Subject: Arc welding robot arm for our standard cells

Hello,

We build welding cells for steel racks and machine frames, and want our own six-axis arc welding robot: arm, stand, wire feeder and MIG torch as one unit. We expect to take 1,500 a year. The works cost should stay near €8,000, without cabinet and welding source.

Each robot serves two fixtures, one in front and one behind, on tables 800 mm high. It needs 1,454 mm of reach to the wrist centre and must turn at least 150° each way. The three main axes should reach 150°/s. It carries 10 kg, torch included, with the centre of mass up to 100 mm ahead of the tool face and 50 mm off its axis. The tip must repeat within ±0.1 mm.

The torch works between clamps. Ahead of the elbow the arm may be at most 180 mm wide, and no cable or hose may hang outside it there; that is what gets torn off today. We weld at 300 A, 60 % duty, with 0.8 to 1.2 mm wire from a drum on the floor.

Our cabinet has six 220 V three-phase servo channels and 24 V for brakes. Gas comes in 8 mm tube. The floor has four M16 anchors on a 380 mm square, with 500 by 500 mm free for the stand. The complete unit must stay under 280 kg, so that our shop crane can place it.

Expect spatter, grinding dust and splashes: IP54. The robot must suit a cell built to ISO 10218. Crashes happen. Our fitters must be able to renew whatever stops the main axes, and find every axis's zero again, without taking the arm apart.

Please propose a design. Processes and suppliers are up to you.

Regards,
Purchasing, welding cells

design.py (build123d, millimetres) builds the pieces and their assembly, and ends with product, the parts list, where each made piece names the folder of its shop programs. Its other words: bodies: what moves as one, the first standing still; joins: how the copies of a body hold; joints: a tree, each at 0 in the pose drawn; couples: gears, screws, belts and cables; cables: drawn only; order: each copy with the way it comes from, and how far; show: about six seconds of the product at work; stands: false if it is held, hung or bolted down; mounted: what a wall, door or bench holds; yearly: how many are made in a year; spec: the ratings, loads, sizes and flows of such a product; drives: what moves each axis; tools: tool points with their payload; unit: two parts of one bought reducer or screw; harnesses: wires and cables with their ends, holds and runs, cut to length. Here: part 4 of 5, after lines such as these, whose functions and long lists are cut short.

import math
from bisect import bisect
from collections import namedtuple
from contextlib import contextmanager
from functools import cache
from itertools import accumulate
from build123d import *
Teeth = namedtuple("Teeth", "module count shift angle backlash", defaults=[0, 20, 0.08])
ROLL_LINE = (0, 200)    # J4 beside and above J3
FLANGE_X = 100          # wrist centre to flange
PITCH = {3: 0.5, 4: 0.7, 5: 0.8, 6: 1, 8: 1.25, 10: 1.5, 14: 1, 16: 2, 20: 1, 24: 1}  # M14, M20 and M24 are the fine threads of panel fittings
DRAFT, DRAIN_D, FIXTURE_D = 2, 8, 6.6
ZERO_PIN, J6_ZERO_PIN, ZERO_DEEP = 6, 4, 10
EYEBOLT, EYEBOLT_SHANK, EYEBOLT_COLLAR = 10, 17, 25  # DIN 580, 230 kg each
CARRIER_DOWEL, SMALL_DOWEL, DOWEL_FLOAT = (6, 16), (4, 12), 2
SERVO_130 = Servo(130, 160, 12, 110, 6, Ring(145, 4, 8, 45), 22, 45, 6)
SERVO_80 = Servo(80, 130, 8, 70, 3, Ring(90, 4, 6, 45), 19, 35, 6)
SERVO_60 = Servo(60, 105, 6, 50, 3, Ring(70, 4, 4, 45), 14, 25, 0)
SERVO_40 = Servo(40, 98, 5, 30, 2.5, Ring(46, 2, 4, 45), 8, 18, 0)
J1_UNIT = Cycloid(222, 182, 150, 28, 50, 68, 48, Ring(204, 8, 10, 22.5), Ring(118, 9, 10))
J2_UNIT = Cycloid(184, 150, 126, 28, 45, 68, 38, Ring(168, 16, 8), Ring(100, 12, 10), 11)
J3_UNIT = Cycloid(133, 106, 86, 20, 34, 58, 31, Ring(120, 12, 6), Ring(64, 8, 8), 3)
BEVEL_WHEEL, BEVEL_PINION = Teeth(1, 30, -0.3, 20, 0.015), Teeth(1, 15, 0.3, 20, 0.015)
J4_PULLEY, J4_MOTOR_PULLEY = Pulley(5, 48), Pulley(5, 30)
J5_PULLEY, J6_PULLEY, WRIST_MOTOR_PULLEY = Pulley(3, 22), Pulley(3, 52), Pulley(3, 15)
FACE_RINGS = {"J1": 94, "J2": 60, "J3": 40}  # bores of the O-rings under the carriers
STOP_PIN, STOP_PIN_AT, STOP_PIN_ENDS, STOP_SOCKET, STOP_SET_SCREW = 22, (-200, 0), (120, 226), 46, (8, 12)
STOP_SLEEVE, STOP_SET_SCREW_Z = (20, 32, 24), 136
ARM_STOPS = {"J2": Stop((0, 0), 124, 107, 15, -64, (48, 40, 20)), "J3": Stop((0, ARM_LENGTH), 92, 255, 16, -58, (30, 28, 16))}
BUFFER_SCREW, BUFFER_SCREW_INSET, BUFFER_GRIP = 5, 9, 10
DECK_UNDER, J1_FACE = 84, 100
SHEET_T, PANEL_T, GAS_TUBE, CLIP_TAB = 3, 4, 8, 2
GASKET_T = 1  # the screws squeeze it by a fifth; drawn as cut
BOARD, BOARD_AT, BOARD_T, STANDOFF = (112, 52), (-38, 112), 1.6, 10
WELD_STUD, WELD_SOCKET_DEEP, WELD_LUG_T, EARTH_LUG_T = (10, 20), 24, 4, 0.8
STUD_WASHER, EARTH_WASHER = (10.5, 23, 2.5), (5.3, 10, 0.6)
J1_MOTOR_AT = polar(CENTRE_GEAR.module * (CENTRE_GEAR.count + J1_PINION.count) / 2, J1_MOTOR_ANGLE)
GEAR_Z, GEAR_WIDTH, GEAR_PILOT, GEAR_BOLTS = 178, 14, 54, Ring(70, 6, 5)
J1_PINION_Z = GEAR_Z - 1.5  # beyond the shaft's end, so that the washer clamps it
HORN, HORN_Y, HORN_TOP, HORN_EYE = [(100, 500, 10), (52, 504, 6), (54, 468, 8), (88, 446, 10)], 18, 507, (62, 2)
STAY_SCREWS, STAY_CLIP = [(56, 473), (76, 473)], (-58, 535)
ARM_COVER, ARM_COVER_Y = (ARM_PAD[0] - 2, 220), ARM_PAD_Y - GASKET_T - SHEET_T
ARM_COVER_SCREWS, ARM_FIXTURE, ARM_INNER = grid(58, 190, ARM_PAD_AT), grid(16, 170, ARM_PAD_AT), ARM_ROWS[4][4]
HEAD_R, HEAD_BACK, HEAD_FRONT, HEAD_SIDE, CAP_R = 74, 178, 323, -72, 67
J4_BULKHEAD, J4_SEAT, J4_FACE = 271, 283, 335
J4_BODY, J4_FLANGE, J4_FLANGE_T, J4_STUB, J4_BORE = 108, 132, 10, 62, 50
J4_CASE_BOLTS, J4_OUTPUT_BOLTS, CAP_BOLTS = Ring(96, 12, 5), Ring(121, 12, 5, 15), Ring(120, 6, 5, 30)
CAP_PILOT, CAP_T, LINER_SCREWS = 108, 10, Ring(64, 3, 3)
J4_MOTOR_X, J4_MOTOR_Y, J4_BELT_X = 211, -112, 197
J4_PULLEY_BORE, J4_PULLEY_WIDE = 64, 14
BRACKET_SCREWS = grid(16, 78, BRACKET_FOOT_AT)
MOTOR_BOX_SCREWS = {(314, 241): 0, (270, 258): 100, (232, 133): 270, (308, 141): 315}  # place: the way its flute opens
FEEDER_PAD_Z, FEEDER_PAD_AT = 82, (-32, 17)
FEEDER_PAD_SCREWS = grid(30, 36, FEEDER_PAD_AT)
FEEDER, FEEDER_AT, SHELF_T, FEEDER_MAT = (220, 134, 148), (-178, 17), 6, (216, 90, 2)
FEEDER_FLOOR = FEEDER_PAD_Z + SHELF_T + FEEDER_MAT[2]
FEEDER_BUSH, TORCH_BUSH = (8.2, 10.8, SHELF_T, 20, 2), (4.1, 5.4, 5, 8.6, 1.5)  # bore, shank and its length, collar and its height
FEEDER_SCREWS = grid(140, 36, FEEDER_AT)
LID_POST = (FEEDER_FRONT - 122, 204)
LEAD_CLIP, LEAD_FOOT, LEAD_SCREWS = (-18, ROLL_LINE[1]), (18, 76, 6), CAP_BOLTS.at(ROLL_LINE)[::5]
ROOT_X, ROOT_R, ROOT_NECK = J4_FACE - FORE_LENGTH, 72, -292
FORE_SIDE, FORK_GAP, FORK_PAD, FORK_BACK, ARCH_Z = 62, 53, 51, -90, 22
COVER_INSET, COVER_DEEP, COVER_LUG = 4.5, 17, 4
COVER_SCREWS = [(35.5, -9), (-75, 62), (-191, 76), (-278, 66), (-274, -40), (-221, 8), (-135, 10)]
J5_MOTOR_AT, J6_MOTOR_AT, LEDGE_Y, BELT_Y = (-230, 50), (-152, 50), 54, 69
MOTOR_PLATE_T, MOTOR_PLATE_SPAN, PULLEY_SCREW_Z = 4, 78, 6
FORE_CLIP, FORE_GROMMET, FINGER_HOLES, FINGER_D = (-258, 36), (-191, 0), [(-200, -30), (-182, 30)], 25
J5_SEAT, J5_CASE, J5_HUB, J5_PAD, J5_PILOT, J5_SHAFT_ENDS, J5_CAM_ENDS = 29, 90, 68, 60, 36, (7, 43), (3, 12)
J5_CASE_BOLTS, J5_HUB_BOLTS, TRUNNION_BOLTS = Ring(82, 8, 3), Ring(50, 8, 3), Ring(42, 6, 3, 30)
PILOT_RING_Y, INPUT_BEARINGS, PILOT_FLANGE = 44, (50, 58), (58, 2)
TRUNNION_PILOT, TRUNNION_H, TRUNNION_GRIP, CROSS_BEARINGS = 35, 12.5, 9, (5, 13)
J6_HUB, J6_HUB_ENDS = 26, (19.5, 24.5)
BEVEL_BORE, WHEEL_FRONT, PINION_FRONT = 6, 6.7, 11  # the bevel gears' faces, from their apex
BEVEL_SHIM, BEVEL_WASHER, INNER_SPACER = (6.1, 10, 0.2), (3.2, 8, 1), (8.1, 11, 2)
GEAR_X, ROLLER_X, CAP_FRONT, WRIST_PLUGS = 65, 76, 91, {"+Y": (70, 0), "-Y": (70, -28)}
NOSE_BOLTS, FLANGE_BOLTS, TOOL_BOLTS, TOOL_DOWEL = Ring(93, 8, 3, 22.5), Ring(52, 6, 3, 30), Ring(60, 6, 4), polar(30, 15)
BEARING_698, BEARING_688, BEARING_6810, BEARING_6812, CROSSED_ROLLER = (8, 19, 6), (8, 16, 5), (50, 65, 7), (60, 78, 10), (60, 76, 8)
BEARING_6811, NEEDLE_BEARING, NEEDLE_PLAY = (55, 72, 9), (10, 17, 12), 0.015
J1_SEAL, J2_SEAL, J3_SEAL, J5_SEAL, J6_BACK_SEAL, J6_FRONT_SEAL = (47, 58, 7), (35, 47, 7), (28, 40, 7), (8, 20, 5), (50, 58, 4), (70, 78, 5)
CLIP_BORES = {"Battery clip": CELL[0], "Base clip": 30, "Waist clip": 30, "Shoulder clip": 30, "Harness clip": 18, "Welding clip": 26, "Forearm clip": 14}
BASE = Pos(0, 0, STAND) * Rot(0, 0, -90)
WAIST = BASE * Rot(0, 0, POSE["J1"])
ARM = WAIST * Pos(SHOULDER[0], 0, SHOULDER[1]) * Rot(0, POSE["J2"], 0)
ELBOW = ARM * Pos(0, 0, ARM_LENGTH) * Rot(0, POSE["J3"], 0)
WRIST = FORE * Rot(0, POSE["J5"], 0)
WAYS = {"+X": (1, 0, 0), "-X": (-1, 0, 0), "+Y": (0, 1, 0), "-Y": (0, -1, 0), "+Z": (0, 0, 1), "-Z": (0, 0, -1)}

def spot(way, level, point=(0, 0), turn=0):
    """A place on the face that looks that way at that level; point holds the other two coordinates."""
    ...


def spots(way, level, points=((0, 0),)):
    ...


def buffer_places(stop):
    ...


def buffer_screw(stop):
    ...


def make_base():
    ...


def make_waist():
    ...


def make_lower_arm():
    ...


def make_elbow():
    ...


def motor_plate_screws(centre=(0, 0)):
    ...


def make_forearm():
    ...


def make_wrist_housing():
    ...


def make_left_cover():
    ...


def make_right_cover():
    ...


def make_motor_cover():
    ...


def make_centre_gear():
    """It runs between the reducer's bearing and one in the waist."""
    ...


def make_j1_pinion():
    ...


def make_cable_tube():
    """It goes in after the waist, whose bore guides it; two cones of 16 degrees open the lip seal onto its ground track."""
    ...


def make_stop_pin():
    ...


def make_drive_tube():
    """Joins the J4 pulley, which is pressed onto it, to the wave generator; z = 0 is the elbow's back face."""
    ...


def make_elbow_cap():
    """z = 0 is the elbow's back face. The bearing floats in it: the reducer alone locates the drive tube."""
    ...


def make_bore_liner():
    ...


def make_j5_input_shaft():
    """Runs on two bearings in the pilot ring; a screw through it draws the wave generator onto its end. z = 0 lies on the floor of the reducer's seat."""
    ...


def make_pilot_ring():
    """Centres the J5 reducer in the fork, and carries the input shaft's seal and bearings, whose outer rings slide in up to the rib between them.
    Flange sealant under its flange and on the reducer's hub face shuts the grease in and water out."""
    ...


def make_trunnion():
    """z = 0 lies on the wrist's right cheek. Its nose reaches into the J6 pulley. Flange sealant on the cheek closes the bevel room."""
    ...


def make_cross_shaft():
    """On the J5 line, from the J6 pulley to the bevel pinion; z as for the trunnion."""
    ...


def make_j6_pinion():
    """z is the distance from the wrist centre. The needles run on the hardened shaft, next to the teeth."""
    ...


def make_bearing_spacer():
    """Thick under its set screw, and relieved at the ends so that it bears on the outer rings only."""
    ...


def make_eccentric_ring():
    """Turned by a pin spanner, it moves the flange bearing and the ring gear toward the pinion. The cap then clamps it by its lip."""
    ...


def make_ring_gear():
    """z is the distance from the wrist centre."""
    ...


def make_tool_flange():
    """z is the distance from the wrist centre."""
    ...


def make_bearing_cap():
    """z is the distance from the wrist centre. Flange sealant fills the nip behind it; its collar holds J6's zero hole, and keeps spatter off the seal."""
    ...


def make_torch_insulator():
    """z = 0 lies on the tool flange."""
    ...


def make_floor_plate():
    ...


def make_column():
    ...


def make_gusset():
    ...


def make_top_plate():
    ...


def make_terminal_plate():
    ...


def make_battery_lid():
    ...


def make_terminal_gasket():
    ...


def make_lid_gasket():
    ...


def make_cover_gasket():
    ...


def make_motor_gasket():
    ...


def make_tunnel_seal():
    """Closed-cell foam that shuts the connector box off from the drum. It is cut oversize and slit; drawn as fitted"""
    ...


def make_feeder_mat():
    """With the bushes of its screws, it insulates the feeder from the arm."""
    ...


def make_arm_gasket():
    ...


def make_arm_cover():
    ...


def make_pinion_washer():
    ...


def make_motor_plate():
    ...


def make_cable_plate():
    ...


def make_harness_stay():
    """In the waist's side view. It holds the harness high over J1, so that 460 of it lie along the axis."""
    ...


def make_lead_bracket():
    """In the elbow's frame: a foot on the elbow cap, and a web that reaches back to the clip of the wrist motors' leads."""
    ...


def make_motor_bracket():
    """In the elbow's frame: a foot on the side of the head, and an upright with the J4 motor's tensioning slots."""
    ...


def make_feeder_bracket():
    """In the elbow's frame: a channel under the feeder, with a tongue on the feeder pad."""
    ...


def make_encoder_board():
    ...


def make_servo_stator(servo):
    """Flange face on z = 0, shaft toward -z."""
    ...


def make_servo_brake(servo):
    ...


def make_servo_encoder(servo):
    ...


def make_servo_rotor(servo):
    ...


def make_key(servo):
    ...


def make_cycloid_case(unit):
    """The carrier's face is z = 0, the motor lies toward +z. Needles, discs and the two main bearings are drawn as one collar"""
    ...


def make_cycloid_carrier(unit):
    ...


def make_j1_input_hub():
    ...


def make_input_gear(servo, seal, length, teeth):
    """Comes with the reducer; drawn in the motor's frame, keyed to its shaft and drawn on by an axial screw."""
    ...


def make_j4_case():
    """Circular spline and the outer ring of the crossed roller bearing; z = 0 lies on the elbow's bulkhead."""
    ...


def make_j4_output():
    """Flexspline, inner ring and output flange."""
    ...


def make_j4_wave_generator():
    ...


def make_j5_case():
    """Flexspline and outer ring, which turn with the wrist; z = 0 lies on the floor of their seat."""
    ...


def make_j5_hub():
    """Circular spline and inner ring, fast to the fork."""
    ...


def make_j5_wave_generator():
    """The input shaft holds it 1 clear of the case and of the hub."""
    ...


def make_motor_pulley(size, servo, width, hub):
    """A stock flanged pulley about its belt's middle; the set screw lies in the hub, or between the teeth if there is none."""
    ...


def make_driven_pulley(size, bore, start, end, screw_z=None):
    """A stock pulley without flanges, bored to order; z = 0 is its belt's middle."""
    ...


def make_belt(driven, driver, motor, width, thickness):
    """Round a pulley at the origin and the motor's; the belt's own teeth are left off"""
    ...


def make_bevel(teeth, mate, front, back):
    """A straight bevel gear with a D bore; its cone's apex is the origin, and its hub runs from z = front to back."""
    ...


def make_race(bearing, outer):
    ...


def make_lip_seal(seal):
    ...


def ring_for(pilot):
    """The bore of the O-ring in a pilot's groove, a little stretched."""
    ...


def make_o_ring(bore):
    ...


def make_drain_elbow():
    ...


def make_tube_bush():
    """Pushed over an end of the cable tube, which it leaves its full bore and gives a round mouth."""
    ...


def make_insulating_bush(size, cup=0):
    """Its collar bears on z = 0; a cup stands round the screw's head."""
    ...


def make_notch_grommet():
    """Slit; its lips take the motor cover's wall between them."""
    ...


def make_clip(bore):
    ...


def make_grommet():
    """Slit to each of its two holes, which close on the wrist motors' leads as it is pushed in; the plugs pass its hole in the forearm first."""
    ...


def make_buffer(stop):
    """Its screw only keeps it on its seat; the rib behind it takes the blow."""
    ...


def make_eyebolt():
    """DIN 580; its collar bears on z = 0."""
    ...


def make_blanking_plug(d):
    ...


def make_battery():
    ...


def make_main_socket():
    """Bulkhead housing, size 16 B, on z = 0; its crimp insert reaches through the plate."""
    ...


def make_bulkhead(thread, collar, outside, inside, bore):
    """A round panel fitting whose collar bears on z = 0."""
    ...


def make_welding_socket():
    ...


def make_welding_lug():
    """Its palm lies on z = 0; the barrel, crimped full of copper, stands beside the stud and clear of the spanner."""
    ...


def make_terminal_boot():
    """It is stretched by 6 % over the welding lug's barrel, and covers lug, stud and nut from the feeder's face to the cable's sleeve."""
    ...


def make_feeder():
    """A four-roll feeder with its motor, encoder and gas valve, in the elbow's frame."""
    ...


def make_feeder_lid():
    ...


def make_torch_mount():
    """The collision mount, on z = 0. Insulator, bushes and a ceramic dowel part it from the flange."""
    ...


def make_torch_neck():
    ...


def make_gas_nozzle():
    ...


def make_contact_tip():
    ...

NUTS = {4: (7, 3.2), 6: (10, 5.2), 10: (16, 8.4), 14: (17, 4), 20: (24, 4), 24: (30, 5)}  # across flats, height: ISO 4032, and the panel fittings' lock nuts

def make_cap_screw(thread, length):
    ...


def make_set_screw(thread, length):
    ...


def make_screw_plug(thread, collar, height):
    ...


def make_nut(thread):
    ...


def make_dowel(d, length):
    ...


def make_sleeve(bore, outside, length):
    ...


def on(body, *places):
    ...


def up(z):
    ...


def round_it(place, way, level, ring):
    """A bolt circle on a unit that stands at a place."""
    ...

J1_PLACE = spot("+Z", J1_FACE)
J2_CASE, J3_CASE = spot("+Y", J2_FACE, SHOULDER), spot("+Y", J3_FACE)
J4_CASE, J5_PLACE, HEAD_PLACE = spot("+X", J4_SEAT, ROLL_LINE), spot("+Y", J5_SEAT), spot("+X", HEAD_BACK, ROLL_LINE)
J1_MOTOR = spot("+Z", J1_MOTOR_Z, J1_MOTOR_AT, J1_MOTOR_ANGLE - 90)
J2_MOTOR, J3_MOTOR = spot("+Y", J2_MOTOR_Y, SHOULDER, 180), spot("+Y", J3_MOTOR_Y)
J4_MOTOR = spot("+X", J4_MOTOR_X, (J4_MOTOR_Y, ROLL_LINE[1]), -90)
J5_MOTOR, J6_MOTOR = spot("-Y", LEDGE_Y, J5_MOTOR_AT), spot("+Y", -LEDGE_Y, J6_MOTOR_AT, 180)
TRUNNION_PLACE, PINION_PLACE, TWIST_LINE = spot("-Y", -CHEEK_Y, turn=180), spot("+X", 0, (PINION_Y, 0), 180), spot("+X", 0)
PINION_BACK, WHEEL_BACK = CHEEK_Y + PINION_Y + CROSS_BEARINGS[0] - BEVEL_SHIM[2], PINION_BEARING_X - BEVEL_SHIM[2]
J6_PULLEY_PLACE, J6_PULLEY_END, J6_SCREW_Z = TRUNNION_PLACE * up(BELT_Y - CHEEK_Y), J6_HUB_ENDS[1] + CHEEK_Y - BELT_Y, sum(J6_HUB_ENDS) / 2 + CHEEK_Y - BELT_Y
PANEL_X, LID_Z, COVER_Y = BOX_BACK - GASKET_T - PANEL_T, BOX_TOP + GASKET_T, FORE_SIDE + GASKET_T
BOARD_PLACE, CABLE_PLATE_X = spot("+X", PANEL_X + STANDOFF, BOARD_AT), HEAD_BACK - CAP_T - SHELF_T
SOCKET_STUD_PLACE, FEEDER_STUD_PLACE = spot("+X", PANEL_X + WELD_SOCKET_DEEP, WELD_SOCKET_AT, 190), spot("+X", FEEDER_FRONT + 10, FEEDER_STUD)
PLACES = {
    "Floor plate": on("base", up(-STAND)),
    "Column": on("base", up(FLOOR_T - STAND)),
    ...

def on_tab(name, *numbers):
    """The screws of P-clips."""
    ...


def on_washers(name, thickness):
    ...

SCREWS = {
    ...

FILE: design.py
    "Buffer screw": (BUFFER_SCREW, 20, on("lower arm", *(place * buffer_screw(stop) * up(BUFFER_GRIP) for stop in ARM_STOPS.values() for place in buffer_places(stop)))),
    "Stay screw": (6, 16, on("waist", *spots("+Y", HORN_Y + SHELF_T, STAY_SCREWS))),
    "J1 carrier bolt": (10, 30, on("base", *spots("-Z", DECK_UNDER, J1_UNIT.carrier_bolts.at()))),
    "J1 case bolt": (10, 40, on("waist", *round_it(J1_PLACE, "-Z", J1_UNIT.flange_from, J1_UNIT.case_bolts))),
    "Centre gear screw": (5, 16, on("J1 centre gear", *spots("+Z", GEAR_Z + 8, GEAR_BOLTS.at()))),
    "Pinion screw": (5, 12, on("J1 rotor", spot("-Z", J1_PINION_Z - SHEET_T, J1_MOTOR_AT))),
    "J1 motor bolt": (8, 25, on("waist", *round_it(J1_MOTOR, "+Z", SERVO_130.flange, SERVO_130.bolts))),
    "J2 case bolt": (8, 30, on("waist", *round_it(J2_CASE, "-Z", J2_UNIT.flange_from, J2_UNIT.case_bolts))),
    "J2 carrier bolt": (10, 40, on_washers("J2 washer", 2)),
    "J2 motor bolt": (8, 25, on("waist", *round_it(J2_MOTOR, "+Z", SERVO_130.flange, SERVO_130.bolts))),
    "Input gear screw": (5, 25, on_washers("Sealing washer", 1)),
    "Arm cover screw": (5, 12, on("lower arm", *spots("-Y", ARM_COVER_Y, ARM_COVER_SCREWS))),
    "Clip screw": (6, 12, on_tab("Base clip", 1) + on_tab("Waist clip", 1) + on_tab("Shoulder clip", 1) + on_tab("Harness clip", 1) + on_tab("Forearm clip", 2)),
    "Long clip screw": (6, 16, on_tab("Shoulder clip", 2)),
    "Short clip screw": (6, 8, on_tab("Harness clip", 2) + on_tab("Welding clip", 1) + on_tab("Forearm clip", 1) + on_tab("Waist clip", 2)),
    "J3 case bolt": (6, 25, on("elbow", *round_it(J3_CASE, "-Z", J3_UNIT.flange_from, J3_UNIT.case_bolts))),
    "J3 carrier bolt": (8, 35, on_washers("J3 washer", 1.6)),
    "J3 motor bolt": (6, 20, on("elbow", *round_it(J3_MOTOR, "+Z", SERVO_80.flange, SERVO_80.bolts))),
    "J4 case bolt": (5, 20, on("elbow", *spots("-X", J4_BULKHEAD, J4_CASE_BOLTS.at(ROLL_LINE)))),
    "J4 output bolt": (5, 18, on("forearm", *spots("-X", ROOT_X - J4_FLANGE_T, J4_OUTPUT_BOLTS.at()))),
    "J4 motor bolt": (4, 14, on("elbow", *round_it(J4_MOTOR, "+Z", SERVO_60.flange, SERVO_60.bolts))),
    "Bracket screw": (5, 12, on("elbow", *spots("-Y", HEAD_SIDE - SHEET_T, BRACKET_SCREWS))),
    "Cap screw": (5, 20, on("elbow", *spots("-X", HEAD_BACK - CAP_T, CAP_BOLTS.at(ROLL_LINE)[1::3]))),
    "Lead bracket screw": (5, 25, on("elbow", *spots("-X", HEAD_BACK - CAP_T - SHEET_T, LEAD_SCREWS))),
    "Liner screw": (3, 8, on("elbow", *spots("-X", HEAD_BACK - CAP_T - 4, LINER_SCREWS.at(ROLL_LINE)))),
    "Cable plate screw": (5, 25, on("elbow", *spots("-X", CABLE_PLATE_X, CAP_BOLTS.at(ROLL_LINE)[2:4]))),
    "Motor cover screw": (5, 12, on("elbow", *spots("-Y", HEAD_SIDE - GASKET_T - COVER_LUG, MOTOR_BOX_SCREWS))),
    "Feeder pad screw": (8, 18, on("elbow", *spots("+Z", FEEDER_PAD_Z + SHELF_T, FEEDER_PAD_SCREWS))),
    "Feeder lid screw": (6, 12, on("elbow", spot("+Y", FEEDER_AT[1] + FEEDER[1] / 2, LID_POST))),
    "Feeder screw": (8, 20, on_washers("Feeder bush", FEEDER_BUSH[4])),
    "J5 motor bolt": (4, 10, on("forearm", *round_it(J5_MOTOR, "+Z", SERVO_40.flange, SERVO_40.bolts))),
    "J6 motor bolt": (4, 10, on("forearm", *round_it(J6_MOTOR, "+Z", SERVO_40.flange, SERVO_40.bolts))),
    "J5 plate screw": (4, 12, on("forearm", *spots("+Y", LEDGE_Y + MOTOR_PLATE_T, motor_plate_screws(J5_MOTOR_AT)))),
    "J6 plate screw": (4, 12, on("forearm", *spots("-Y", -LEDGE_Y - MOTOR_PLATE_T, motor_plate_screws(J6_MOTOR_AT)))),
    "Left cover screw": (4, 12, on("forearm", *spots("+Y", COVER_Y + COVER_LUG, COVER_SCREWS))),
    "Right cover screw": (4, 12, on("forearm", *spots("-Y", -COVER_Y - COVER_LUG, COVER_SCREWS))),
    "J5 hub bolt": (3, 14, on("forearm", *spots("+Y", FORE_SIDE - 4 + PILOT_FLANGE[1], J5_HUB_BOLTS.at()))),
    "J5 draw screw": (3, 40, on("J5 input", J5_PLACE * up(J5_SHAFT_ENDS[1]))),
    "J5 case bolt": (3, 16, on("wrist", *round_it(J5_PLACE, "+Z", 10, J5_CASE_BOLTS))),
    "Trunnion bolt": (3, 16, on("wrist", *round_it(TRUNNION_PLACE, "+Z", TRUNNION_GRIP, TRUNNION_BOLTS))),
    "Bevel screw": (3, 8, on_washers("Bevel washer", BEVEL_WASHER[2])),
    "Nose screw": (3, 10, on("wrist", *spots("+X", CAP_FRONT - 3.5, NOSE_BOLTS.at()))),
    "Torch screw": (4, 20, on_washers("Torch bush", TORCH_BUSH[4])),
    "Flange screw": (3, 18, on("flange", *spots("+X", FLANGE_X - 5, FLANGE_BOLTS.at()))),
}
PLACES.update({name: places for name, (_, _, places) in SCREWS.items()})


def placed(name, piece):
    return [place * piece for _, place in PLACES[name]]


def screwed(name):
    return placed(name, make_cap_screw(*SCREWS[name][:2]))


if __name__ == "__main__":
    assembly = Compound(children=[
        *placed("Floor plate", make_floor_plate()),  # Floor plate
        *placed("Column", make_column()),  # Column
        *placed("Gusset", make_gusset()),  # Gusset
        *placed("Top plate", make_top_plate()),  # Top plate
        *placed("Foot dowel", make_dowel(10, 28)),  # Foot dowel
        *placed("Foot washer", make_sleeve(17, 30, 3)),  # Foot washer
        *placed("Base", make_base()),  # Base
        *placed("Eyebolt", make_eyebolt()),  # Eyebolt
        *placed("Stop pin", make_stop_pin()),  # Stop pin
        *placed("Stop pin set screw", make_set_screw(*STOP_SET_SCREW)),  # Stop pin set screw
        *placed("Terminal gasket", make_terminal_gasket()),  # Terminal gasket
        *placed("Terminal plate", make_terminal_plate()),  # Terminal plate
        *placed("Main socket", make_main_socket()),  # Main socket
        *placed("Welding socket", make_welding_socket()),  # Welding socket
        *placed("User socket", make_bulkhead(20, 25, 20, 12, 16)),  # User socket
        *placed("Union", make_bulkhead(14, 17, 16, 18, GAS_TUBE)),  # Union
        *placed("Union nut", make_nut(14)),  # Union nut
        *placed("Welding socket nut", make_nut(24)),  # Welding socket nut
        *placed("User socket nut", make_nut(20)),  # User socket nut
        *placed("Drain stopper", make_screw_plug(GAS_TUBE, 12, 6)),  # Drain stopper
        *placed("Drain elbow", make_drain_elbow()),  # Drain elbow
        *placed("Lid gasket", make_lid_gasket()),  # Lid gasket
        *placed("J1 face O-ring", make_o_ring(FACE_RINGS["J1"])),  # J1 face O-ring
        *placed("J2 face O-ring", make_o_ring(FACE_RINGS["J2"])),  # J2 face O-ring
        *placed("J3 face O-ring", make_o_ring(FACE_RINGS["J3"])),  # J3 face O-ring
        *placed("J1 motor O-ring", make_o_ring(SERVO_130.pilot)),  # J1 motor O-ring
        *placed("J2 washer", make_sleeve(10.5, 20, 2)),  # J2 washer
        *placed("J3 washer", make_sleeve(8.4, 16, 1.6)),  # J3 washer
        *placed("Sealing washer", make_sleeve(5.2, 9, 1)),  # Sealing washer
        *placed("Tube bush", make_tube_bush()),  # Tube bush
        *placed("Notch grommet", make_notch_grommet()),  # Notch grommet
        *placed("Cover gasket", make_cover_gasket()),  # Cover gasket
        *placed("Input bearing inner", make_race(BEARING_698, False)),  # Input bearing inner
        *placed("Input bearing outer", make_race(BEARING_698, True)),  # Input bearing outer
        *placed("Spacer set screw", make_set_screw(3, 3)),  # Spacer set screw
        *placed("Standoff", make_sleeve(3, 4.2, STANDOFF)),  # Standoff
        *placed("Encoder board", make_encoder_board()),  # Encoder board
        *placed("Battery lid", make_battery_lid()),  # Battery lid
        *placed("Battery", make_battery()),  # Battery
        *placed("Battery clip", make_clip(CLIP_BORES["Battery clip"])),  # Battery clip
        *placed("Base clip", make_clip(CLIP_BORES["Base clip"])),  # Base clip
        *placed("Tunnel seal", make_tunnel_seal()),  # Tunnel seal
        *placed("Hole plug", make_blanking_plug(FIXTURE_D)),  # Hole plug
        *placed("Earth washer", make_sleeve(*EARTH_WASHER)),  # Earth washer
        *placed("Welding lug", make_welding_lug()),  # Welding lug
        *placed("Stud washer", make_sleeve(*STUD_WASHER)),  # Stud washer
        *placed("Stud nut", make_nut(WELD_STUD[0])),  # Stud nut
        *placed("Terminal boot", make_terminal_boot()),  # Terminal boot
        *placed("Carrier dowel", make_dowel(*CARRIER_DOWEL)),  # Carrier dowel
        *placed("J1 lip seal", make_lip_seal(J1_SEAL)),  # J1 lip seal
        *placed("J1 carrier", make_cycloid_carrier(J1_UNIT)),  # J1 carrier
        *placed("J1 case", make_cycloid_case(J1_UNIT)),  # J1 case
        *placed("J1 input hub", make_j1_input_hub()),  # J1 input hub
        *placed("J1 O-ring", make_o_ring(ring_for(J1_UNIT.pilot))),  # J1 O-ring
        *placed("Centre gear", make_centre_gear()),  # Centre gear
        *placed("Gear bearing inner", make_race(BEARING_6811, False)),  # Gear bearing inner
        *placed("Gear bearing outer", make_race(BEARING_6811, True)),  # Gear bearing outer
        *placed("J1 pinion", make_j1_pinion()),  # J1 pinion
        *placed("Pinion washer", make_pinion_washer()),  # Pinion washer
        *placed("Waist", make_waist()),  # Waist
        *placed("Cable tube", make_cable_tube()),  # Cable tube
        *placed("Harness stay", make_harness_stay()),  # Harness stay
        *placed("Waist clip", make_clip(CLIP_BORES["Waist clip"])),  # Waist clip
        *placed("Shoulder clip", make_clip(CLIP_BORES["Shoulder clip"])),  # Shoulder clip
        *placed("J2 case", make_cycloid_case(J2_UNIT)),  # J2 case
        *placed("J2 carrier", make_cycloid_carrier(J2_UNIT)),  # J2 carrier
        *placed("J2 input gear", make_input_gear(SERVO_130, J2_SEAL, 86, Teeth(1.25, 14))),  # J2 input gear
        *placed("J2 lip seal", make_lip_seal(J2_SEAL)),  # J2 lip seal
        *placed("J2 O-ring", make_o_ring(ring_for(J2_UNIT.pilot))),  # J2 O-ring
        *placed("Lower arm", make_lower_arm()),  # Lower arm
        *placed("Arm gasket", make_arm_gasket()),  # Arm gasket
        *placed("Arm cover", make_arm_cover()),  # Arm cover
        *placed("Harness clip", make_clip(CLIP_BORES["Harness clip"])),  # Harness clip
        *placed("Welding clip", make_clip(CLIP_BORES["Welding clip"])),  # Welding clip
        *placed("Clip nut", make_nut(6)),  # Clip nut
        *placed("Buffer", make_sleeve(*STOP_SLEEVE)),  # Buffer
        *placed("J2 buffer", make_buffer(ARM_STOPS["J2"])),  # J2 buffer
        *placed("J3 buffer", make_buffer(ARM_STOPS["J3"])),  # J3 buffer
        *placed("Grease plug", make_screw_plug(8, 12, 3)),  # Grease plug
        *placed("J3 case", make_cycloid_case(J3_UNIT)),  # J3 case
        *placed("J3 carrier", make_cycloid_carrier(J3_UNIT)),  # J3 carrier
        *placed("J3 input gear", make_input_gear(SERVO_80, J3_SEAL, 76, Teeth(1, 16))),  # J3 input gear
        *placed("J3 lip seal", make_lip_seal(J3_SEAL)),  # J3 lip seal
        *placed("J3 O-ring", make_o_ring(ring_for(J3_UNIT.pilot))),  # J3 O-ring
        *placed("Elbow", make_elbow()),  # Elbow
        *placed("J4 case", make_j4_case()),  # J4 case
        *placed("J4 output", make_j4_output()),  # J4 output
        *placed("J4 wave generator", make_j4_wave_generator()),  # J4 wave generator
        *placed("J4 O-ring", make_o_ring(ring_for(J4_BODY))),  # J4 O-ring
        *placed("Drive tube", make_drive_tube()),  # Drive tube
        *placed("J4 pulley", make_driven_pulley(J4_PULLEY, J4_PULLEY_BORE, -J4_PULLEY_WIDE / 2, J4_PULLEY_WIDE / 2)),  # J4 pulley
        *placed("J4 dowel", make_dowel(*SMALL_DOWEL)),  # J4 dowel
        *placed("Tube set screw", make_set_screw(3, 4)),  # Tube set screw
        *placed("Tube bearing inner", make_race(BEARING_6812, False)),  # Tube bearing inner
        *placed("Tube bearing outer", make_race(BEARING_6812, True)),  # Tube bearing outer
        *placed("Elbow cap", make_elbow_cap()),  # Elbow cap
        *placed("Bore liner", make_bore_liner()),  # Bore liner
        *placed("Motor bracket", make_motor_bracket()),  # Motor bracket
        *placed("J4 motor nut", make_nut(4)),  # J4 motor nut
        *placed("J4 motor pulley", make_motor_pulley(J4_MOTOR_PULLEY, SERVO_60, 12, 0)),  # J4 motor pulley
        *placed("J4 pulley set screw", make_set_screw(4, 10)),  # J4 pulley set screw
        *placed("J4 belt", make_belt(J4_PULLEY, J4_MOTOR_PULLEY, (J4_MOTOR_Y, 0), 10, 1)),  # J4 belt
        *placed("Motor cover", make_motor_cover()),  # Motor cover
        *placed("Motor cover set screw", make_set_screw(5, 5)),  # Motor cover set screw
        *placed("Motor gasket", make_motor_gasket()),  # Motor gasket
        *placed("Cable plate", make_cable_plate()),  # Cable plate
        *placed("Lead bracket", make_lead_bracket()),  # Lead bracket
        *placed("Feeder bracket", make_feeder_bracket()),  # Feeder bracket
        *placed("Feeder mat", make_feeder_mat()),  # Feeder mat
        *placed("Feeder bush", make_insulating_bush(FEEDER_BUSH)),  # Feeder bush
        *placed("Feeder", make_feeder()),  # Feeder
        *placed("Feeder lid", make_feeder_lid()),  # Feeder lid
        *placed("Forearm", make_forearm()),  # Forearm
        *placed("Left cover", make_left_cover()),  # Left cover
        *placed("Right cover", make_right_cover()),  # Right cover
        *placed("Forearm clip", make_clip(CLIP_BORES["Forearm clip"])),  # Forearm clip
        *placed("Grommet", make_grommet()),  # Grommet
        *placed("Blanking plug", make_blanking_plug(FINGER_D)),  # Blanking plug
        *placed("Zero plug", make_blanking_plug(ZERO_PIN)),  # Zero plug
        *placed("Motor plate", make_motor_plate()),  # Motor plate
        *placed("Wrist motor pulley", make_motor_pulley(WRIST_MOTOR_PULLEY, SERVO_40, 7, 4)),  # Wrist motor pulley
        *placed("Motor pulley set screw", make_set_screw(3, 5)),  # Motor pulley set screw
        *placed("J5 belt", make_belt(J5_PULLEY, WRIST_MOTOR_PULLEY, J5_MOTOR_AT, 6, 0.6)),  # J5 belt
        *placed("J6 belt", make_belt(J6_PULLEY, WRIST_MOTOR_PULLEY, J6_MOTOR_AT, 6, 0.6)),  # J6 belt
        *placed("J5 pulley", make_driven_pulley(J5_PULLEY, BEARING_698[0], -4, 4, 0)),  # J5 pulley
        *placed("J5 pulley set screw", make_set_screw(3, 5)),  # J5 pulley set screw
        *placed("J5 case", make_j5_case()),  # J5 case
        *placed("J5 hub", make_j5_hub()),  # J5 hub
        *placed("J5 wave generator", make_j5_wave_generator()),  # J5 wave generator
        *placed("J5 input shaft", make_j5_input_shaft()),  # J5 input shaft
        *placed("Pilot ring", make_pilot_ring()),  # Pilot ring
        *placed("J5 lip seal", make_lip_seal(J5_SEAL)),  # J5 lip seal
        *placed("Wrist housing", make_wrist_housing()),  # Wrist housing
        *placed("Wrist grease plug", make_screw_plug(5, 8, 1.5)),  # Wrist grease plug
        *placed("Trunnion", make_trunnion()),  # Trunnion
        *placed("Support bearing inner", make_race(BEARING_6810, False)),  # Support bearing inner
        *placed("Support bearing outer", make_race(BEARING_6810, True)),  # Support bearing outer
        *placed("J6 pulley", make_driven_pulley(J6_PULLEY, J6_HUB, -3.5, J6_PULLEY_END, J6_SCREW_Z)),  # J6 pulley
        *placed("J6 pulley set screw", make_set_screw(3, 8)),  # J6 pulley set screw
        *placed("Cross shaft", make_cross_shaft()),  # Cross shaft
        *placed("Inner spacer", make_sleeve(*INNER_SPACER)),  # Inner spacer
        *placed("Pulley bearing inner", make_race(BEARING_698, False)),  # Pulley bearing inner
        *placed("Pulley bearing outer", make_race(BEARING_698, True)),  # Pulley bearing outer
        *placed("Bevel pinion", make_bevel(BEVEL_PINION, BEVEL_WHEEL, PINION_FRONT, PINION_BACK)),  # Bevel pinion
        *placed("Bevel wheel", make_bevel(BEVEL_WHEEL, BEVEL_PINION, WHEEL_FRONT, WHEEL_BACK)),  # Bevel wheel
        *placed("Bevel shim", make_sleeve(*BEVEL_SHIM)),  # Bevel shim
        *placed("Bevel washer", make_sleeve(*BEVEL_WASHER)),  # Bevel washer
        *placed("J6 pinion", make_j6_pinion()),  # J6 pinion
        *placed("Pinion bearing inner", make_race(BEARING_688, False)),  # Pinion bearing inner
        *placed("Pinion bearing outer", make_race(BEARING_688, True)),  # Pinion bearing outer
        *placed("Bearing spacer", make_bearing_spacer()),  # Bearing spacer
        *placed("Needle bearing", make_sleeve(NEEDLE_BEARING[0] + NEEDLE_PLAY, *NEEDLE_BEARING[1:])),  # Needle bearing
        *placed("Eccentric ring", make_eccentric_ring()),  # Eccentric ring
        *placed("Ring gear", make_ring_gear()),  # Ring gear
        *placed("Flange bearing inner", make_race(CROSSED_ROLLER, False)),  # Flange bearing inner
        *placed("Flange bearing outer", make_race(CROSSED_ROLLER, True)),  # Flange bearing outer
        *placed("J6 back seal", make_lip_seal(J6_BACK_SEAL)),  # J6 back seal
        *placed("J6 front seal", make_lip_seal(J6_FRONT_SEAL)),  # J6 front seal
        *placed("Bearing cap", make_bearing_cap()),  # Bearing cap
        *placed("Tool flange", make_tool_flange()),  # Tool flange
        *placed("Tool dowel", make_dowel(4, 18)),  # Tool dowel
        *placed("Torch insulator", make_torch_insulator()),  # Torch insulator
        *placed("Torch mount", make_torch_mount()),  # Torch mount
        *placed("Torch bush", make_insulating_bush(TORCH_BUSH, cup=5)),  # Torch bush
        *placed("Torch neck", make_torch_neck()),  # Torch neck
        *placed("Gas nozzle", make_gas_nozzle()),  # Gas nozzle
        *placed("Contact tip", make_contact_tip()),  # Contact tip

        *placed("Main motor stator", make_servo_stator(SERVO_130)),  # Main motor stator
        *placed("Main motor brake", make_servo_brake(SERVO_130)),  # Main motor brake
        *placed("Main motor encoder", make_servo_encoder(SERVO_130)),  # Main motor encoder
        *placed("Main motor rotor", make_servo_rotor(SERVO_130)),  # Main motor rotor
        *placed("J3 motor stator", make_servo_stator(SERVO_80)),  # J3 motor stator
        *placed("J3 motor brake", make_servo_brake(SERVO_80)),  # J3 motor brake
        *placed("J3 motor encoder", make_servo_encoder(SERVO_80)),  # J3 motor encoder
        *placed("J3 motor rotor", make_servo_rotor(SERVO_80)),  # J3 motor rotor
        *placed("J4 motor stator", make_servo_stator(SERVO_60)),  # J4 motor stator
        *placed("J4 motor brake", make_servo_brake(SERVO_60)),  # J4 motor brake
        *placed("J4 motor encoder", make_servo_encoder(SERVO_60)),  # J4 motor encoder
        *placed("J4 motor rotor", make_servo_rotor(SERVO_60)),  # J4 motor rotor
        *placed("Wrist motor stator", make_servo_stator(SERVO_40)),  # Wrist motor stator
        *placed("Wrist motor brake", make_servo_brake(SERVO_40)),  # Wrist motor brake
        *placed("Wrist motor encoder", make_servo_encoder(SERVO_40)),  # Wrist motor encoder
        *placed("Wrist motor rotor", make_servo_rotor(SERVO_40)),  # Wrist motor rotor
        *placed("Main motor key", make_key(SERVO_130)),  # Main motor key
        *placed("J3 motor key", make_key(SERVO_80)),  # J3 motor key
        *screwed("Foot bolt"),  # Foot bolt
        *screwed("Terminal screw"),  # Terminal screw
        *screwed("Socket screw"),  # Socket screw
        *screwed("Board screw"),  # Board screw
        *screwed("Lid screw"),  # Lid screw
        *screwed("Battery clip screw"),  # Battery clip screw
        *screwed("Earth screw"),  # Earth screw
        *screwed("Buffer screw"),  # Buffer screw
        *screwed("Stay screw"),  # Stay screw
        *screwed("J1 carrier bolt"),  # J1 carrier bolt
        *screwed("J1 case bolt"),  # J1 case bolt
        *screwed("Centre gear screw"),  # Centre gear screw
        *screwed("Pinion screw"),  # Pinion screw
        *screwed("J1 motor bolt"),  # J1 motor bolt
        *screwed("J2 case bolt"),  # J2 case bolt
        *screwed("J2 carrier bolt"),  # J2 carrier bolt
        *screwed("J2 motor bolt"),  # J2 motor bolt
        *screwed("Input gear screw"),  # Input gear screw
        *screwed("Arm cover screw"),  # Arm cover screw
        *screwed("Clip screw"),  # Clip screw
        *screwed("Long clip screw"),  # Long clip screw
        *screwed("Short clip screw"),  # Short clip screw
        *screwed("J3 case bolt"),  # J3 case bolt
        *screwed("J3 carrier bolt"),  # J3 carrier bolt
        *screwed("J3 motor bolt"),  # J3 motor bolt
        *screwed("J4 case bolt"),  # J4 case bolt
        *screwed("J4 output bolt"),  # J4 output bolt
        *screwed("J4 motor bolt"),  # J4 motor bolt
        *screwed("Bracket screw"),  # Bracket screw
        *screwed("Cap screw"),  # Cap screw
        *screwed("Lead bracket screw"),  # Lead bracket screw
        *screwed("Liner screw"),  # Liner screw
        *screwed("Cable plate screw"),  # Cable plate screw
        *screwed("Motor cover screw"),  # Motor cover screw
        *screwed("Feeder pad screw"),  # Feeder pad screw
        *screwed("Feeder lid screw"),  # Feeder lid screw
        *screwed("Feeder screw"),  # Feeder screw
        *screwed("J5 motor bolt"),  # J5 motor bolt
        *screwed("J6 motor bolt"),  # J6 motor bolt
        *screwed("J5 plate screw"),  # J5 plate screw
        *screwed("J6 plate screw"),  # J6 plate screw
        *screwed("Left cover screw"),  # Left cover screw
        *screwed("Right cover screw"),  # Right cover screw
        *screwed("J5 hub bolt"),  # J5 hub bolt
        *screwed("J5 draw screw"),  # J5 draw screw
        *screwed("J5 case bolt"),  # J5 case bolt
        *screwed("Trunnion bolt"),  # Trunnion bolt
        *screwed("Bevel screw"),  # Bevel screw
        *screwed("Nose screw"),  # Nose screw
        *screwed("Torch screw"),  # Torch screw
        *screwed("Flange screw"),  # Flange screw
    ])


# ================================================================ the list of pieces
IRON, CAST_ALLOY, DIE_ALLOY, ALLOY = "ductile iron", "aluminium A356", "aluminium A380", "aluminium 6061-T6"
STEEL, STRONG_PLATE, TURNING_STEEL, GEAR_STEEL = "mild steel S235", "structural steel S355", "steel C45", "case-hardening steel 16MnCr5"
BLUE, DARK, BLACK_ALLOY, BLACK_STEEL, RUBBER = "#0f86c8 paint", "#2b3340 paint", "#202226 paint", "blackened steel", "black rubber"
WITH_BRAKE = "220 V, with oil seal, 24 V spring brake and 17-bit multi-turn encoder"
MAIN_SERVO = f"AC servo motor 130 square, 1.5 kW, 7.2 N m, 3500 rpm at most, {WITH_BRAKE}"
J3_SERVO = f"AC servo motor 80 square, 750 W, 2.4 N m, 4500 rpm at most, {WITH_BRAKE}"
J4_SERVO = f"AC servo motor 60 square, short frame, 400 W, 1.27 N m, 5000 rpm at most, {WITH_BRAKE}"
WRIST_SERVO = f"AC servo motor 40 square, 100 W, 0.32 N m, 5000 rpm at most, {WITH_BRAKE}"
J1_REDUCER = "hollow cycloidal reducer 50C, 32.54:1, 490 N m, with main bearings and oil seal"
J2_REDUCER = "cycloidal reducer 60N, 121:1, 600 N m, with main bearings and oil seal"
J3_REDUCER = "cycloidal reducer 25N, 121:1, 245 N m, with main bearings and oil seal"
J4_REDUCER = "large-bore strain wave reducer size 32, 50:1, 76 N m, with sealed crossed roller bearing"
J5_REDUCER = "flat strain wave reducer size 20, 80:1, 24 N m, 51 at peak, with sealed crossed roller bearing"
WIRE_FEEDER = "four-roll robot wire feeder, 24 V 90 W, with encoder and gas valve"
TORCH = "air-cooled robot MIG torch 350 A with collision mount and switch"


def point(place, *at):
    return list((place * Pos(*at or (0, 0, 0))).position)


def along(place, *way):
    return list((place * Pos(*way)).position - place.position)


def made(folder, material, finish):
    return {"folder": folder, "material": material, "finish": finish}


def unit(name, grams, finish, threads=()):
    return {"bought": name, "grams": grams, "finish": finish, **({"threads": threads} if threads else {})}


def female(places, thread, depth):
    return [{"male": False, "d": thread, "pitch": PITCH[thread], "from": point(place), "to": point(place, 0, 0, -depth)} for place in places]


def male(thread, length):
    return [{"male": True, "d": thread, "pitch": PITCH[thread], "from": [0, 0, 0], "to": [0, 0, -length]}]


def stud(place):
    return [{"male": True, "d": WELD_STUD[0], "pitch": PITCH[WELD_STUD[0]], "from": point(place), "to": point(place, 0, 0, WELD_STUD[1])}]


def lock_nut(thread):
    return unit(f"panel lock nut M{thread} x {PITCH[thread]}", thread // 3, "nickel", female(spots("-Z", 0), thread, NUTS[thread][1]))


def clip(name):
    return unit(f"rubber-lined cable clip DIN 3016, {CLIP_BORES[name]} x 15", CLIP_BORES[name], "zinc steel")


def lip_seal(seal):
    return {**unit("radial lip seal {} x {} x {}".format(*seal), seal[1] // 5, RUBBER), "material": "rubber NBR"}


def o_ring(bore):
    return {"bought": f"ORING {bore}x2"}


def belt(size, grams):
    return {**unit(f"timing belt {size}", grams, RUBBER), "material": "rubber CR"}


PIECES = {
    "Floor plate": made("floor_plate", STEEL, DARK),
    "Column": made("column", STEEL, DARK),
    "Gusset": made("gusset", STEEL, DARK),
    "Top plate": made("top_plate", STEEL, DARK),
    "Foot dowel": {"bought": "ISO2338 10x28"},
    "Foot washer": {"bought": "ISO7089 M16"},
    "Base": made("base", IRON, BLUE),
    "Eyebolt": unit(f"lifting eyebolt DIN 580 M{EYEBOLT}", 110, "zinc steel", male(EYEBOLT, EYEBOLT_SHANK)),
    "Stop pin": made("stop_pin", STEEL, "zinc steel"),
    "Stop pin set screw": {"bought": "ISO4026 M{}x{}".format(*STOP_SET_SCREW)},
    "Terminal gasket": made("terminal_gasket", "rubber NBR", RUBBER),
    "Terminal plate": made("terminal_plate", STEEL, BLUE),
    "Main socket": unit("heavy-duty bulkhead socket 16 B, 72 crimp contacts and leading earth contact, 10 A 250 V", 320, "grey paint"),
    "Welding socket": unit("insulated welding socket 70-95 mm2, 400 A, with brass M10 stud", 160, "black plastic", male(24, WELD_SOCKET_DEEP) + stud(spot("-Z", -WELD_SOCKET_DEEP))),
    "User socket": unit("M23 panel socket, 16 pins, 7 A", 50, "nickel", male(20, 12)),
    "Union": unit("push-in bulkhead union for 8 mm tube", 25, "brass", male(14, 18)),
    "Union nut": lock_nut(14),
    "Welding socket nut": lock_nut(24),
    "User socket nut": lock_nut(20),
    "Drain stopper": unit("stopper for an 8 mm push-in union", 2, "black plastic"),
    "Drain elbow": unit("swivel push-in elbow, M8 to 8 mm tube", 20, "brass", male(8, 8)),
    "Lid gasket": made("lid_gasket", "rubber NBR", RUBBER),
    "J1 face O-ring": o_ring(FACE_RINGS["J1"]),
    "J2 face O-ring": o_ring(FACE_RINGS["J2"]),
    "J3 face O-ring": o_ring(FACE_RINGS["J3"]),
    "J1 motor O-ring": o_ring(SERVO_130.pilot),
    "J2 washer": {"bought": "ISO7089 M10"},
    "J3 washer": {"bought": "ISO7089 M8"},
    "Sealing washer": unit("copper washer DIN 7603 A 5 x 9 x 1", 0.4, "copper"),
    "Tube bush": {**unit("push-on conduit end bush for a tube of 45", 5, "black plastic"), "material": "PA6"},
    "Notch grommet": {**unit("slit square cable grommet 14, for 6 mm", 3, RUBBER), "material": "rubber NBR"},
    "Cover gasket": made("cover_gasket", "rubber NBR", RUBBER),
    "Input bearing inner": unit("ball bearing 698-2RS C3, 8 x 19 x 6", 2, "steel"),
    "Input bearing outer": unit("ball bearing 698-2RS C3, 8 x 19 x 6", 5, "steel"),
    "Inner spacer": unit("ground spacer ring 8 x 11 x 2", 0.7, "steel"),
    "Spacer set screw": {"bought": "ISO4026 M3x3"},
    "Standoff": {"bought": "STANDOFF M3x10"},
    "Encoder board": made("encoder_board", "FR4", "green plastic"),
    "Battery lid": made("battery_lid", STEEL, BLUE),
    "Battery": unit("lithium cell ER14505, 3.6 V 2.6 Ah, with leads", 20, "blue plastic"),
    "Battery clip": clip("Battery clip"),
    "Base clip": clip("Base clip"),
    "Tunnel seal": made("tunnel_seal", "foam", "black foam"),
    "Hole plug": {**unit("push-in blanking plug for a hole of 6.6", 0.5, RUBBER), "material": "rubber NBR"},
    "Earth washer": unit("serrated lock washer DIN 6798 A 5.3", 0.3, "zinc steel"),
    "Welding lug": unit("tinned copper tubular cable lug, 95 mm2, M10, angled 90 degrees", 50, "tin"),
    "Stud washer": unit("conical spring washer DIN 6796, 10", 6, "zinc steel"),
    "Stud nut": {"bought": "ISO4032 M10"},
    "Terminal boot": {**unit("insulating boot for an angled lug of 95 mm2 on an M10 stud", 25, RUBBER), "material": "silicone"},
    "Carrier dowel": {"bought": "ISO2338 {}x{}".format(*CARRIER_DOWEL)},
    "J1 lip seal": lip_seal(J1_SEAL),
    "J1 carrier": unit(J1_REDUCER, 9300, "steel", female(spots("-Z", 0, J1_UNIT.carrier_bolts.at()), 10, 20)),
    "J1 case": unit(J1_REDUCER, 4400, "steel"),
    "J1 input hub": unit(J1_REDUCER, 700, "steel", female(spots("+Z", GEAR_Z - J1_FACE, GEAR_BOLTS.at()), 5, 11)),
    "J1 O-ring": o_ring(ring_for(J1_UNIT.pilot)),
    "Centre gear": made("centre_gear", GEAR_STEEL, "steel"),
    "Gear bearing inner": unit("ball bearing 6811, 55 x 72 x 9", 33, "steel"),
    "Gear bearing outer": unit("ball bearing 6811, 55 x 72 x 9", 50, "steel"),
    "J1 pinion": made("j1_pinion", GEAR_STEEL, "steel"),
    "Pinion washer": made("pinion_washer", STEEL, "zinc steel"),
    "Waist": made("waist", IRON, BLUE),
    "Cable tube": made("cable_tube", "stainless steel 304", "stainless steel"),
    "Harness stay": made("harness_stay", STEEL, "zinc steel"),
    "Waist clip": clip("Waist clip"),
    "Shoulder clip": clip("Shoulder clip"),
    "J2 case": unit(J2_REDUCER, 2700, BLUE),
    "J2 carrier": unit(J2_REDUCER, 6200, "steel", female(spots("-Z", 0, J2_UNIT.carrier_bolts.at()), 10, 20)),
    "J2 input gear": unit(J2_REDUCER, 270, "steel"),
    "J2 lip seal": lip_seal(J2_SEAL),
    "J2 O-ring": o_ring(ring_for(J2_UNIT.pilot)),
    "Lower arm": made("lower_arm", CAST_ALLOY, BLUE),
    "Arm gasket": made("arm_gasket", "rubber NBR", RUBBER),
    "Arm cover": made("arm_cover", STEEL, BLUE),
    "Harness clip": clip("Harness clip"),
    "Welding clip": clip("Welding clip"),
    "Clip nut": {"bought": "ISO4032 M6"},
    "Buffer": unit("polyurethane buffer bush {} x {} x {}, 95 Shore A".format(*STOP_SLEEVE), 14, RUBBER),
    **{f"{joint} buffer": unit("counterbored polyurethane buffer block {} x {} x {}, 95 Shore A".format(*stop.block), round(math.prod(stop.block) / 900), RUBBER)
       for joint, stop in ARM_STOPS.items()},
    "Grease plug": unit("hexagon socket screw plug M8 with collar and seal", 5, "zinc steel", male(8, 8)),
    "J3 case": unit(J3_REDUCER, 1400, BLUE),
    "J3 carrier": unit(J3_REDUCER, 2500, "steel", female(spots("-Z", 0, J3_UNIT.carrier_bolts.at()), 8, 16)),
    "J3 input gear": unit(J3_REDUCER, 140, "steel"),
    "J3 lip seal": lip_seal(J3_SEAL),
    "J3 O-ring": o_ring(ring_for(J3_UNIT.pilot)),
    "Elbow": made("elbow", CAST_ALLOY, BLUE),
    "J4 case": unit(J4_REDUCER, 1050, "steel", female(spots("-Z", 0, J4_CASE_BOLTS.at()), 5, 11)),
    "J4 output": unit(J4_REDUCER, 1100, "steel"),
    "J4 wave generator": unit(J4_REDUCER, 580, "steel"),
    "J4 O-ring": o_ring(ring_for(J4_BODY)),
    "Drive tube": made("drive_tube", ALLOY, "aluminium"),
    "J4 pulley": unit("timing pulley S5M, 48 teeth, bore 64 H7", 40, "aluminium"),
    "J4 dowel": {"bought": "ISO2338 {}x{}".format(*SMALL_DOWEL)},
    "Tube set screw": {"bought": "ISO4026 M3x4"},
    "Tube bearing inner": unit("ball bearing 6812-2RS C3, 60 x 78 x 10", 40, "steel"),
    "Tube bearing outer": unit("ball bearing 6812-2RS C3, 60 x 78 x 10", 65, "steel"),
    "Elbow cap": made("elbow_cap", ALLOY, BLUE),
    "Bore liner": made("bore_liner", "acetal (POM)", "black plastic"),
    "Motor bracket": made("motor_bracket", STEEL, "zinc steel"),
    "J4 motor nut": {"bought": "ISO4032 M4"},
    "J4 motor pulley": unit("timing pulley S5M, 30 teeth, flanged, bore 14", 60, "aluminium", female(spots("+X", 21), 4, 14)),
    "J4 pulley set screw": {"bought": "ISO4026 M4x10"},
    "J4 belt": belt("100 S5M 420", 10),
    "Motor cover": made("motor_cover", DIE_ALLOY, BLUE),
    "Motor cover set screw": {"bought": "ISO4026 M5x5"},
    "Motor gasket": made("motor_gasket", "rubber NBR", RUBBER),
    "Cable plate": made("cable_plate", STEEL, "zinc steel"),
    "Lead bracket": made("lead_bracket", STEEL, "zinc steel"),
    "Feeder bracket": made("feeder_bracket", STRONG_PLATE, "zinc steel"),
    "Feeder mat": made("feeder_mat", "PET", "black plastic"),
    "Feeder bush": {**unit("insulating shoulder bush for M8", 1, "black plastic"), "material": "PPS-GF40"},
    "Feeder": unit(WIRE_FEEDER, 5600, "#33363d paint", female(spots("-Z", FEEDER_FLOOR, FEEDER_SCREWS), 8, 15) + stud(FEEDER_STUD_PLACE)
                   + female(spots("+Y", FEEDER_AT[1] + FEEDER[1] / 2 - SHEET_T, [LID_POST]), 6, 12)),
    "Feeder lid": unit(WIRE_FEEDER, 400, "#d8283c plastic"),
    "Forearm": made("forearm", CAST_ALLOY, BLUE),
    "Left cover": made("left_cover", DIE_ALLOY, BLUE),
    "Right cover": made("right_cover", DIE_ALLOY, BLUE),
    "Forearm clip": clip("Forearm clip"),
    "Grommet": {**unit("slit push-in sealing grommet for a hole of 25 and two cables of 6, IP65", 6, RUBBER), "material": "rubber NBR"},
    "Blanking plug": {**unit("push-in blanking plug for a hole of 25", 3, RUBBER), "material": "rubber NBR"},
    "Zero plug": {**unit(f"push-in blanking plug for a hole of {ZERO_PIN}", 0.5, RUBBER), "material": "rubber NBR"},
    "Motor plate": made("motor_plate", STEEL, "zinc steel"),
    "Wrist motor pulley": unit("timing pulley S3M, 15 teeth, flanged, bore 8", 5, "aluminium", female(spots("+X", 9, [(0, PULLEY_SCREW_Z)]), 3, 5)),
    "Motor pulley set screw": {"bought": "ISO4026 M3x5"},
    "J5 belt": belt("60 S3M 525", 4),
    "J6 belt": belt("60 S3M 423", 3),
    "J5 pulley": unit("timing pulley S3M, 22 teeth, bore 8", 5, "aluminium", female(spots("+X", 9), 3, 5)),
    "J5 pulley set screw": {"bought": "ISO4026 M3x5"},
    "J5 case": unit(J5_REDUCER, 260, "steel"),
    "J5 hub": unit(J5_REDUCER, 340, "steel", female(spots("+Z", FORK_PAD - J5_SEAT, J5_HUB_BOLTS.at()), 3, 7)),
    "J5 wave generator": unit(J5_REDUCER, 90, "steel", female(spots("+Z", J5_SHAFT_ENDS[0]), 3, J5_SHAFT_ENDS[0] - J5_CAM_ENDS[0])),
    "J5 input shaft": made("j5_input_shaft", TURNING_STEEL, "steel"),
    "Pilot ring": made("pilot_ring", TURNING_STEEL, BLACK_STEEL),
    "J5 lip seal": lip_seal(J5_SEAL),
    "Wrist housing": made("wrist_housing", CAST_ALLOY, BLUE),
    "Wrist grease plug": unit("hexagon socket screw plug M5 with collar and seal", 1, "zinc steel", male(5, 5)),
    "Trunnion": made("trunnion", TURNING_STEEL, BLACK_STEEL),
    "Support bearing inner": unit("ball bearing 6810-2RS C3, 50 x 65 x 7", 20, "steel"),
    "Support bearing outer": unit("ball bearing 6810-2RS C3, 50 x 65 x 7", 32, "steel"),
    "Cross shaft": made("cross_shaft", TURNING_STEEL, "steel"),
    "J6 pulley": unit("timing pulley S3M, 52 teeth, bore 26", 34, "aluminium", female(spots("+X", 23, [(0, J6_SCREW_Z)]), 3, 10)),
    "J6 pulley set screw": {"bought": "ISO4026 M3x8"},
    "Pulley bearing inner": unit("ball bearing 698-2RS C3, 8 x 19 x 6", 2, "steel"),
    "Pulley bearing outer": unit("ball bearing 698-2RS C3, 8 x 19 x 6", 5, "steel"),
    "Bevel pinion": unit("straight bevel gear, module 1, 15 teeth, hardened and lapped, D bore 6", 4, "steel"),
    "Bevel wheel": unit("straight bevel gear, module 1, 30 teeth, hardened and lapped, D bore 6", 24, "steel"),
    "Bevel shim": unit("shim washer 6 x 10, chosen from 0.1 to 0.3 in steps of 0.01", 0.1, "steel"),
    "Bevel washer": unit("hardened washer 3.2 x 8 x 1", 0.3, BLACK_STEEL),
    "J6 pinion": made("j6_pinion", GEAR_STEEL, "steel"),
    "Pinion bearing inner": {"bought": "BEARING 688"},
    "Pinion bearing outer": {"bought": "BEARING 688"},
    "Bearing spacer": made("bearing_spacer", ALLOY, "aluminium"),
    "Needle bearing": unit("needle roller bearing NK10/12, 10 x 17 x 12", 10, "steel"),
    "Eccentric ring": made("eccentric_ring", TURNING_STEEL, "steel"),
    "Ring gear": made("ring_gear", GEAR_STEEL, "steel"),
    "Flange bearing inner": unit("crossed roller bearing RA6008, 60 x 76 x 8", 40, "steel"),
    "Flange bearing outer": unit("crossed roller bearing RA6008, 60 x 76 x 8", 50, "steel"),
    "J6 back seal": lip_seal(J6_BACK_SEAL),
    "J6 front seal": lip_seal(J6_FRONT_SEAL),
    "Bearing cap": made("bearing_cap", TURNING_STEEL, BLACK_STEEL),
    "Tool flange": made("tool_flange", "alloy steel 42CrMo4", BLACK_STEEL),
    "Tool dowel": unit("zirconia ceramic dowel pin 4 x 18", 1.4, "white ceramic"),
    "Torch bush": {**unit("insulating cup bush for M4", 0.4, "black plastic"), "material": "PPS-GF40"},
    "Torch insulator": made("torch_insulator", "phenolic laminate", "black plastic"),
    "Torch mount": unit(TORCH, 750, "#2a2c33 plastic"),
    "Torch neck": unit(TORCH, 260, "black plastic"),
    "Gas nozzle": unit(TORCH, 110, "copper"),
    "Contact tip": unit(TORCH, 30, "copper"),
    "Main motor stator": unit(MAIN_SERVO, 4900, BLACK_ALLOY),
    "Main motor brake": unit(MAIN_SERVO, 1700, BLACK_ALLOY),
    "Main motor encoder": unit(MAIN_SERVO, 300, "black plastic"),
    "Main motor rotor": unit(MAIN_SERVO, 1900, "steel", female(spots("-Z", -SERVO_130.reach), 5, 14)),
    "J3 motor stator": unit(J3_SERVO, 1700, BLACK_ALLOY),
    "J3 motor brake": unit(J3_SERVO, 650, BLACK_ALLOY),
    "J3 motor encoder": unit(J3_SERVO, 150, "black plastic"),
    "J3 motor rotor": unit(J3_SERVO, 600, "steel", female(spots("-Z", -SERVO_80.reach), 5, 14)),
    "J4 motor stator": unit(J4_SERVO, 780, BLACK_ALLOY),
    "J4 motor brake": unit(J4_SERVO, 330, BLACK_ALLOY),
    "J4 motor encoder": unit(J4_SERVO, 80, "black plastic"),
    "J4 motor rotor": unit(J4_SERVO, 310, "steel"),
    "Wrist motor stator": unit(WRIST_SERVO, 330, BLACK_ALLOY),
    "Wrist motor brake": unit(WRIST_SERVO, 160, BLACK_ALLOY),
    "Wrist motor encoder": unit(WRIST_SERVO, 50, "black plastic"),
    "Wrist motor rotor": unit(WRIST_SERVO, 110, "steel"),
    "Main motor key": unit("parallel key DIN 6885 A 6 x 6 x 32", 9, "steel"),
    "J3 motor key": unit("parallel key DIN 6885 A 6 x 6 x 25", 7, "steel"),
    **{name: {"bought": f"ISO4762 M{thread}x{length}"} for name, (thread, length, _) in SCREWS.items()},
}


# ================================================================ order of assembly
def every(*names):
    """The copies of these pieces; a name that ends in a number is one copy."""
    return [copy for name in names for copy in ([f"{name}-{k + 1}" for k in range(len(PLACES[name]))] if name in PLACES else [name])]


def place_of(copy):
    name, _, number = copy.rpartition("-")
    return PLACES[name][int(number) - 1][1]


def put(frame, way, travel, *names):
    return {"put": every(*names), "from": along(frame, *WAYS[way]), "travel": travel}


def drive(*names, travel=45):
    """Screws, plugs, nuts and clips, each along its own axis."""
    return put(place_of(every(*names)[0]), "+Z", travel, *names)


def group(name, first, *steps):
    return {"group": name, "steps": [{"put": every(*first)}, *steps]}


def servo(name, number=1):
    return [f"{name} {part}-{number}" for part in ("stator", "rotor", "brake", "encoder")]


def races(name, number=1):
    return [f"{name} bearing inner-{number}", f"{name} bearing outer-{number}"]


def wrist_drive(joint, number):
    motor = place_of(f"Wrist motor stator-{number}")
    return [group(f"{joint} drive", servo("Wrist motor", number), put(motor, "-Z", 30, f"Motor plate-{number}"), drive(f"{joint} motor bolt", travel=110),
                  put(motor, "-Z", 25, f"Wrist motor pulley-{number}"), drive(f"Motor pulley set screw-{number}", travel=12)),
            put(motor, "-Z", 130, f"@{joint} drive"), drive(f"{joint} plate screw"), {"put": [f"{joint} belt-1"], "in_place": "wound"}]  # slipped over the pulleys


CLIPS_AND_SCREWS = list(zip(every("Base clip", "Waist clip-1", "Shoulder clip-1", "Harness clip-1", "Forearm clip-2", "Shoulder clip-2", "Harness clip-2", "Welding clip",
                                  "Forearm clip-1", "Waist clip-2"), every("Clip screw", "Long clip screw", "Short clip screw")))
ORDER = [
    {"put": ["Base-1"]}, drive("Eyebolt"),
    put(BASE, "+Z", 110, "J1 lip seal", "J1 face O-ring", *every("Hole plug")[:4]),
    group("waist", ["J1 case", "J1 carrier", "J1 input hub"], put(BASE, "-Z", 20, "Carrier dowel-1"),
          put(WAIST, "+Z", 40, "J1 O-ring"), put(WAIST, "+Z", 20, "Centre gear"), drive("Centre gear screw"), put(WAIST, "+Z", 20, *races("Gear")),
          put(WAIST, "+Z", 60, "Waist"), drive("J1 case bolt", travel=80)),
    put(BASE, "+Z", 130, "@waist"), drive("J1 carrier bolt", travel=130),
    put(WAIST, "+Z", 480, "Cable tube"), put(WAIST, "+Z", 340, "Tube bush-1"), drive("Drain elbow", "Tube bush-2", travel=110),
    group("stop pin", ["Stop pin"], put(BASE, "+Z", 30, "Buffer")), put(BASE, "+Z", 60, "@stop pin"), drive("Stop pin set screw", travel=100),
    group("J1 drive", servo("Main motor", 1), put(WAIST * J1_MOTOR, "+X", 20, "Main motor key-1"), put(WAIST * J1_MOTOR, "-Z", 50, "J1 pinion"),
          drive("Pinion washer"), drive("Pinion screw"), put(WAIST, "-Z", 70, "J1 motor O-ring")),
    put(WAIST, "+Z", 180, "@J1 drive"), drive("J1 motor bolt", travel=180),
    put(WAIST, "-Y", 50, "J2 lip seal"),
    group("J2 reducer", ["J2 case", "J2 carrier"], put(WAIST, "+Y", 30, "J2 O-ring"), put(WAIST, "-Y", 20, "Carrier dowel-2")),
    put(WAIST, "-Y", 60, "@J2 reducer"), drive("J2 case bolt", travel=70),
    group("J2 drive", servo("Main motor", 2), put(WAIST * J2_MOTOR, "+X", 20, "Main motor key-2"), put(WAIST * J2_MOTOR, "-Z", 50, "J2 input gear"),
          drive("Sealing washer-1", travel=60), drive("Input gear screw-1", travel=60)),
    put(WAIST, "+Y", 270, "@J2 drive"), drive("J2 motor bolt", travel=190), put(WAIST, "+Y", 40, "Harness stay"), drive("Stay screw"),
    group("lower arm", ["Lower arm"], drive("J2 buffer", "J3 buffer"), drive("Buffer screw"), drive("J2 face O-ring", "J3 face O-ring"),
          put(ARM, "+Y", 20, *every("Hole plug")[4:])),
    put(ARM, "-Y", 80, "@lower arm"), drive("J2 washer"), drive("J2 carrier bolt", travel=70),
    group("J3 reducer", ["J3 case", "J3 carrier"], put(ELBOW, "+Y", 30, "J3 O-ring"), put(ELBOW, "-Y", 20, "Carrier dowel-3")),
    group("J3 drive", servo("J3 motor"), put(ELBOW * J3_MOTOR, "+X", 20, "J3 motor key"), put(ELBOW * J3_MOTOR, "-Z", 40, "J3 input gear"),
          drive("Sealing washer-2", travel=60), drive("Input gear screw-2", travel=60)),
    group("elbow", ["Elbow"], put(ELBOW, "-Y", 60, "J3 lip seal"), put(ELBOW, "-Y", 60, "@J3 reducer"), drive("J3 case bolt", travel=60),
          put(ELBOW, "+Y", 160, "@J3 drive"), drive("J3 motor bolt", travel=150)),
    put(ELBOW, "+Y", 60, "@elbow"), drive("J3 washer"), drive("J3 carrier bolt", travel=60),
    group("pinion shaft", ["J6 pinion"], put(WRIST, "-X", 65, "Needle bearing"), put(WRIST, "-X", 60, "Bearing spacer"), put(WRIST, "-X", 25, *races("Pinion")),
          put(WRIST, "-X", 20, "Bevel shim-1")),
    group("flange", ["Ring gear"], put(WRIST, "+X", 20, *races("Flange")), put(WRIST, "+X", 20, "Tool flange"), drive("Flange screw")),
    group("bearing cap", ["Bearing cap"], put(WRIST, "+X", 15, "J6 front seal")),
    group("wrist", ["Wrist housing"], put(WRIST, "+X", 90, "@pinion shaft"),
          put(WRIST, "+X", 40, "J6 back seal"), put(WRIST, "+X", 20, "Eccentric ring"), put(WRIST, "+X", 40, "@flange"), put(WRIST, "+X", 30, "@bearing cap"),
          drive("Nose screw"), put(WRIST, "+Y", 40, "J5 case", "J5 hub", "J5 wave generator"), drive("J5 case bolt"),
          drive("Spacer set screw"), drive("Wrist grease plug-1"), drive("Wrist grease plug-2")),
    group("cross shaft", ["Cross shaft"], put(WRIST, "+Y", 25, *races("Pulley", 2)), put(WRIST, "+Y", 20, "Inner spacer-2")),
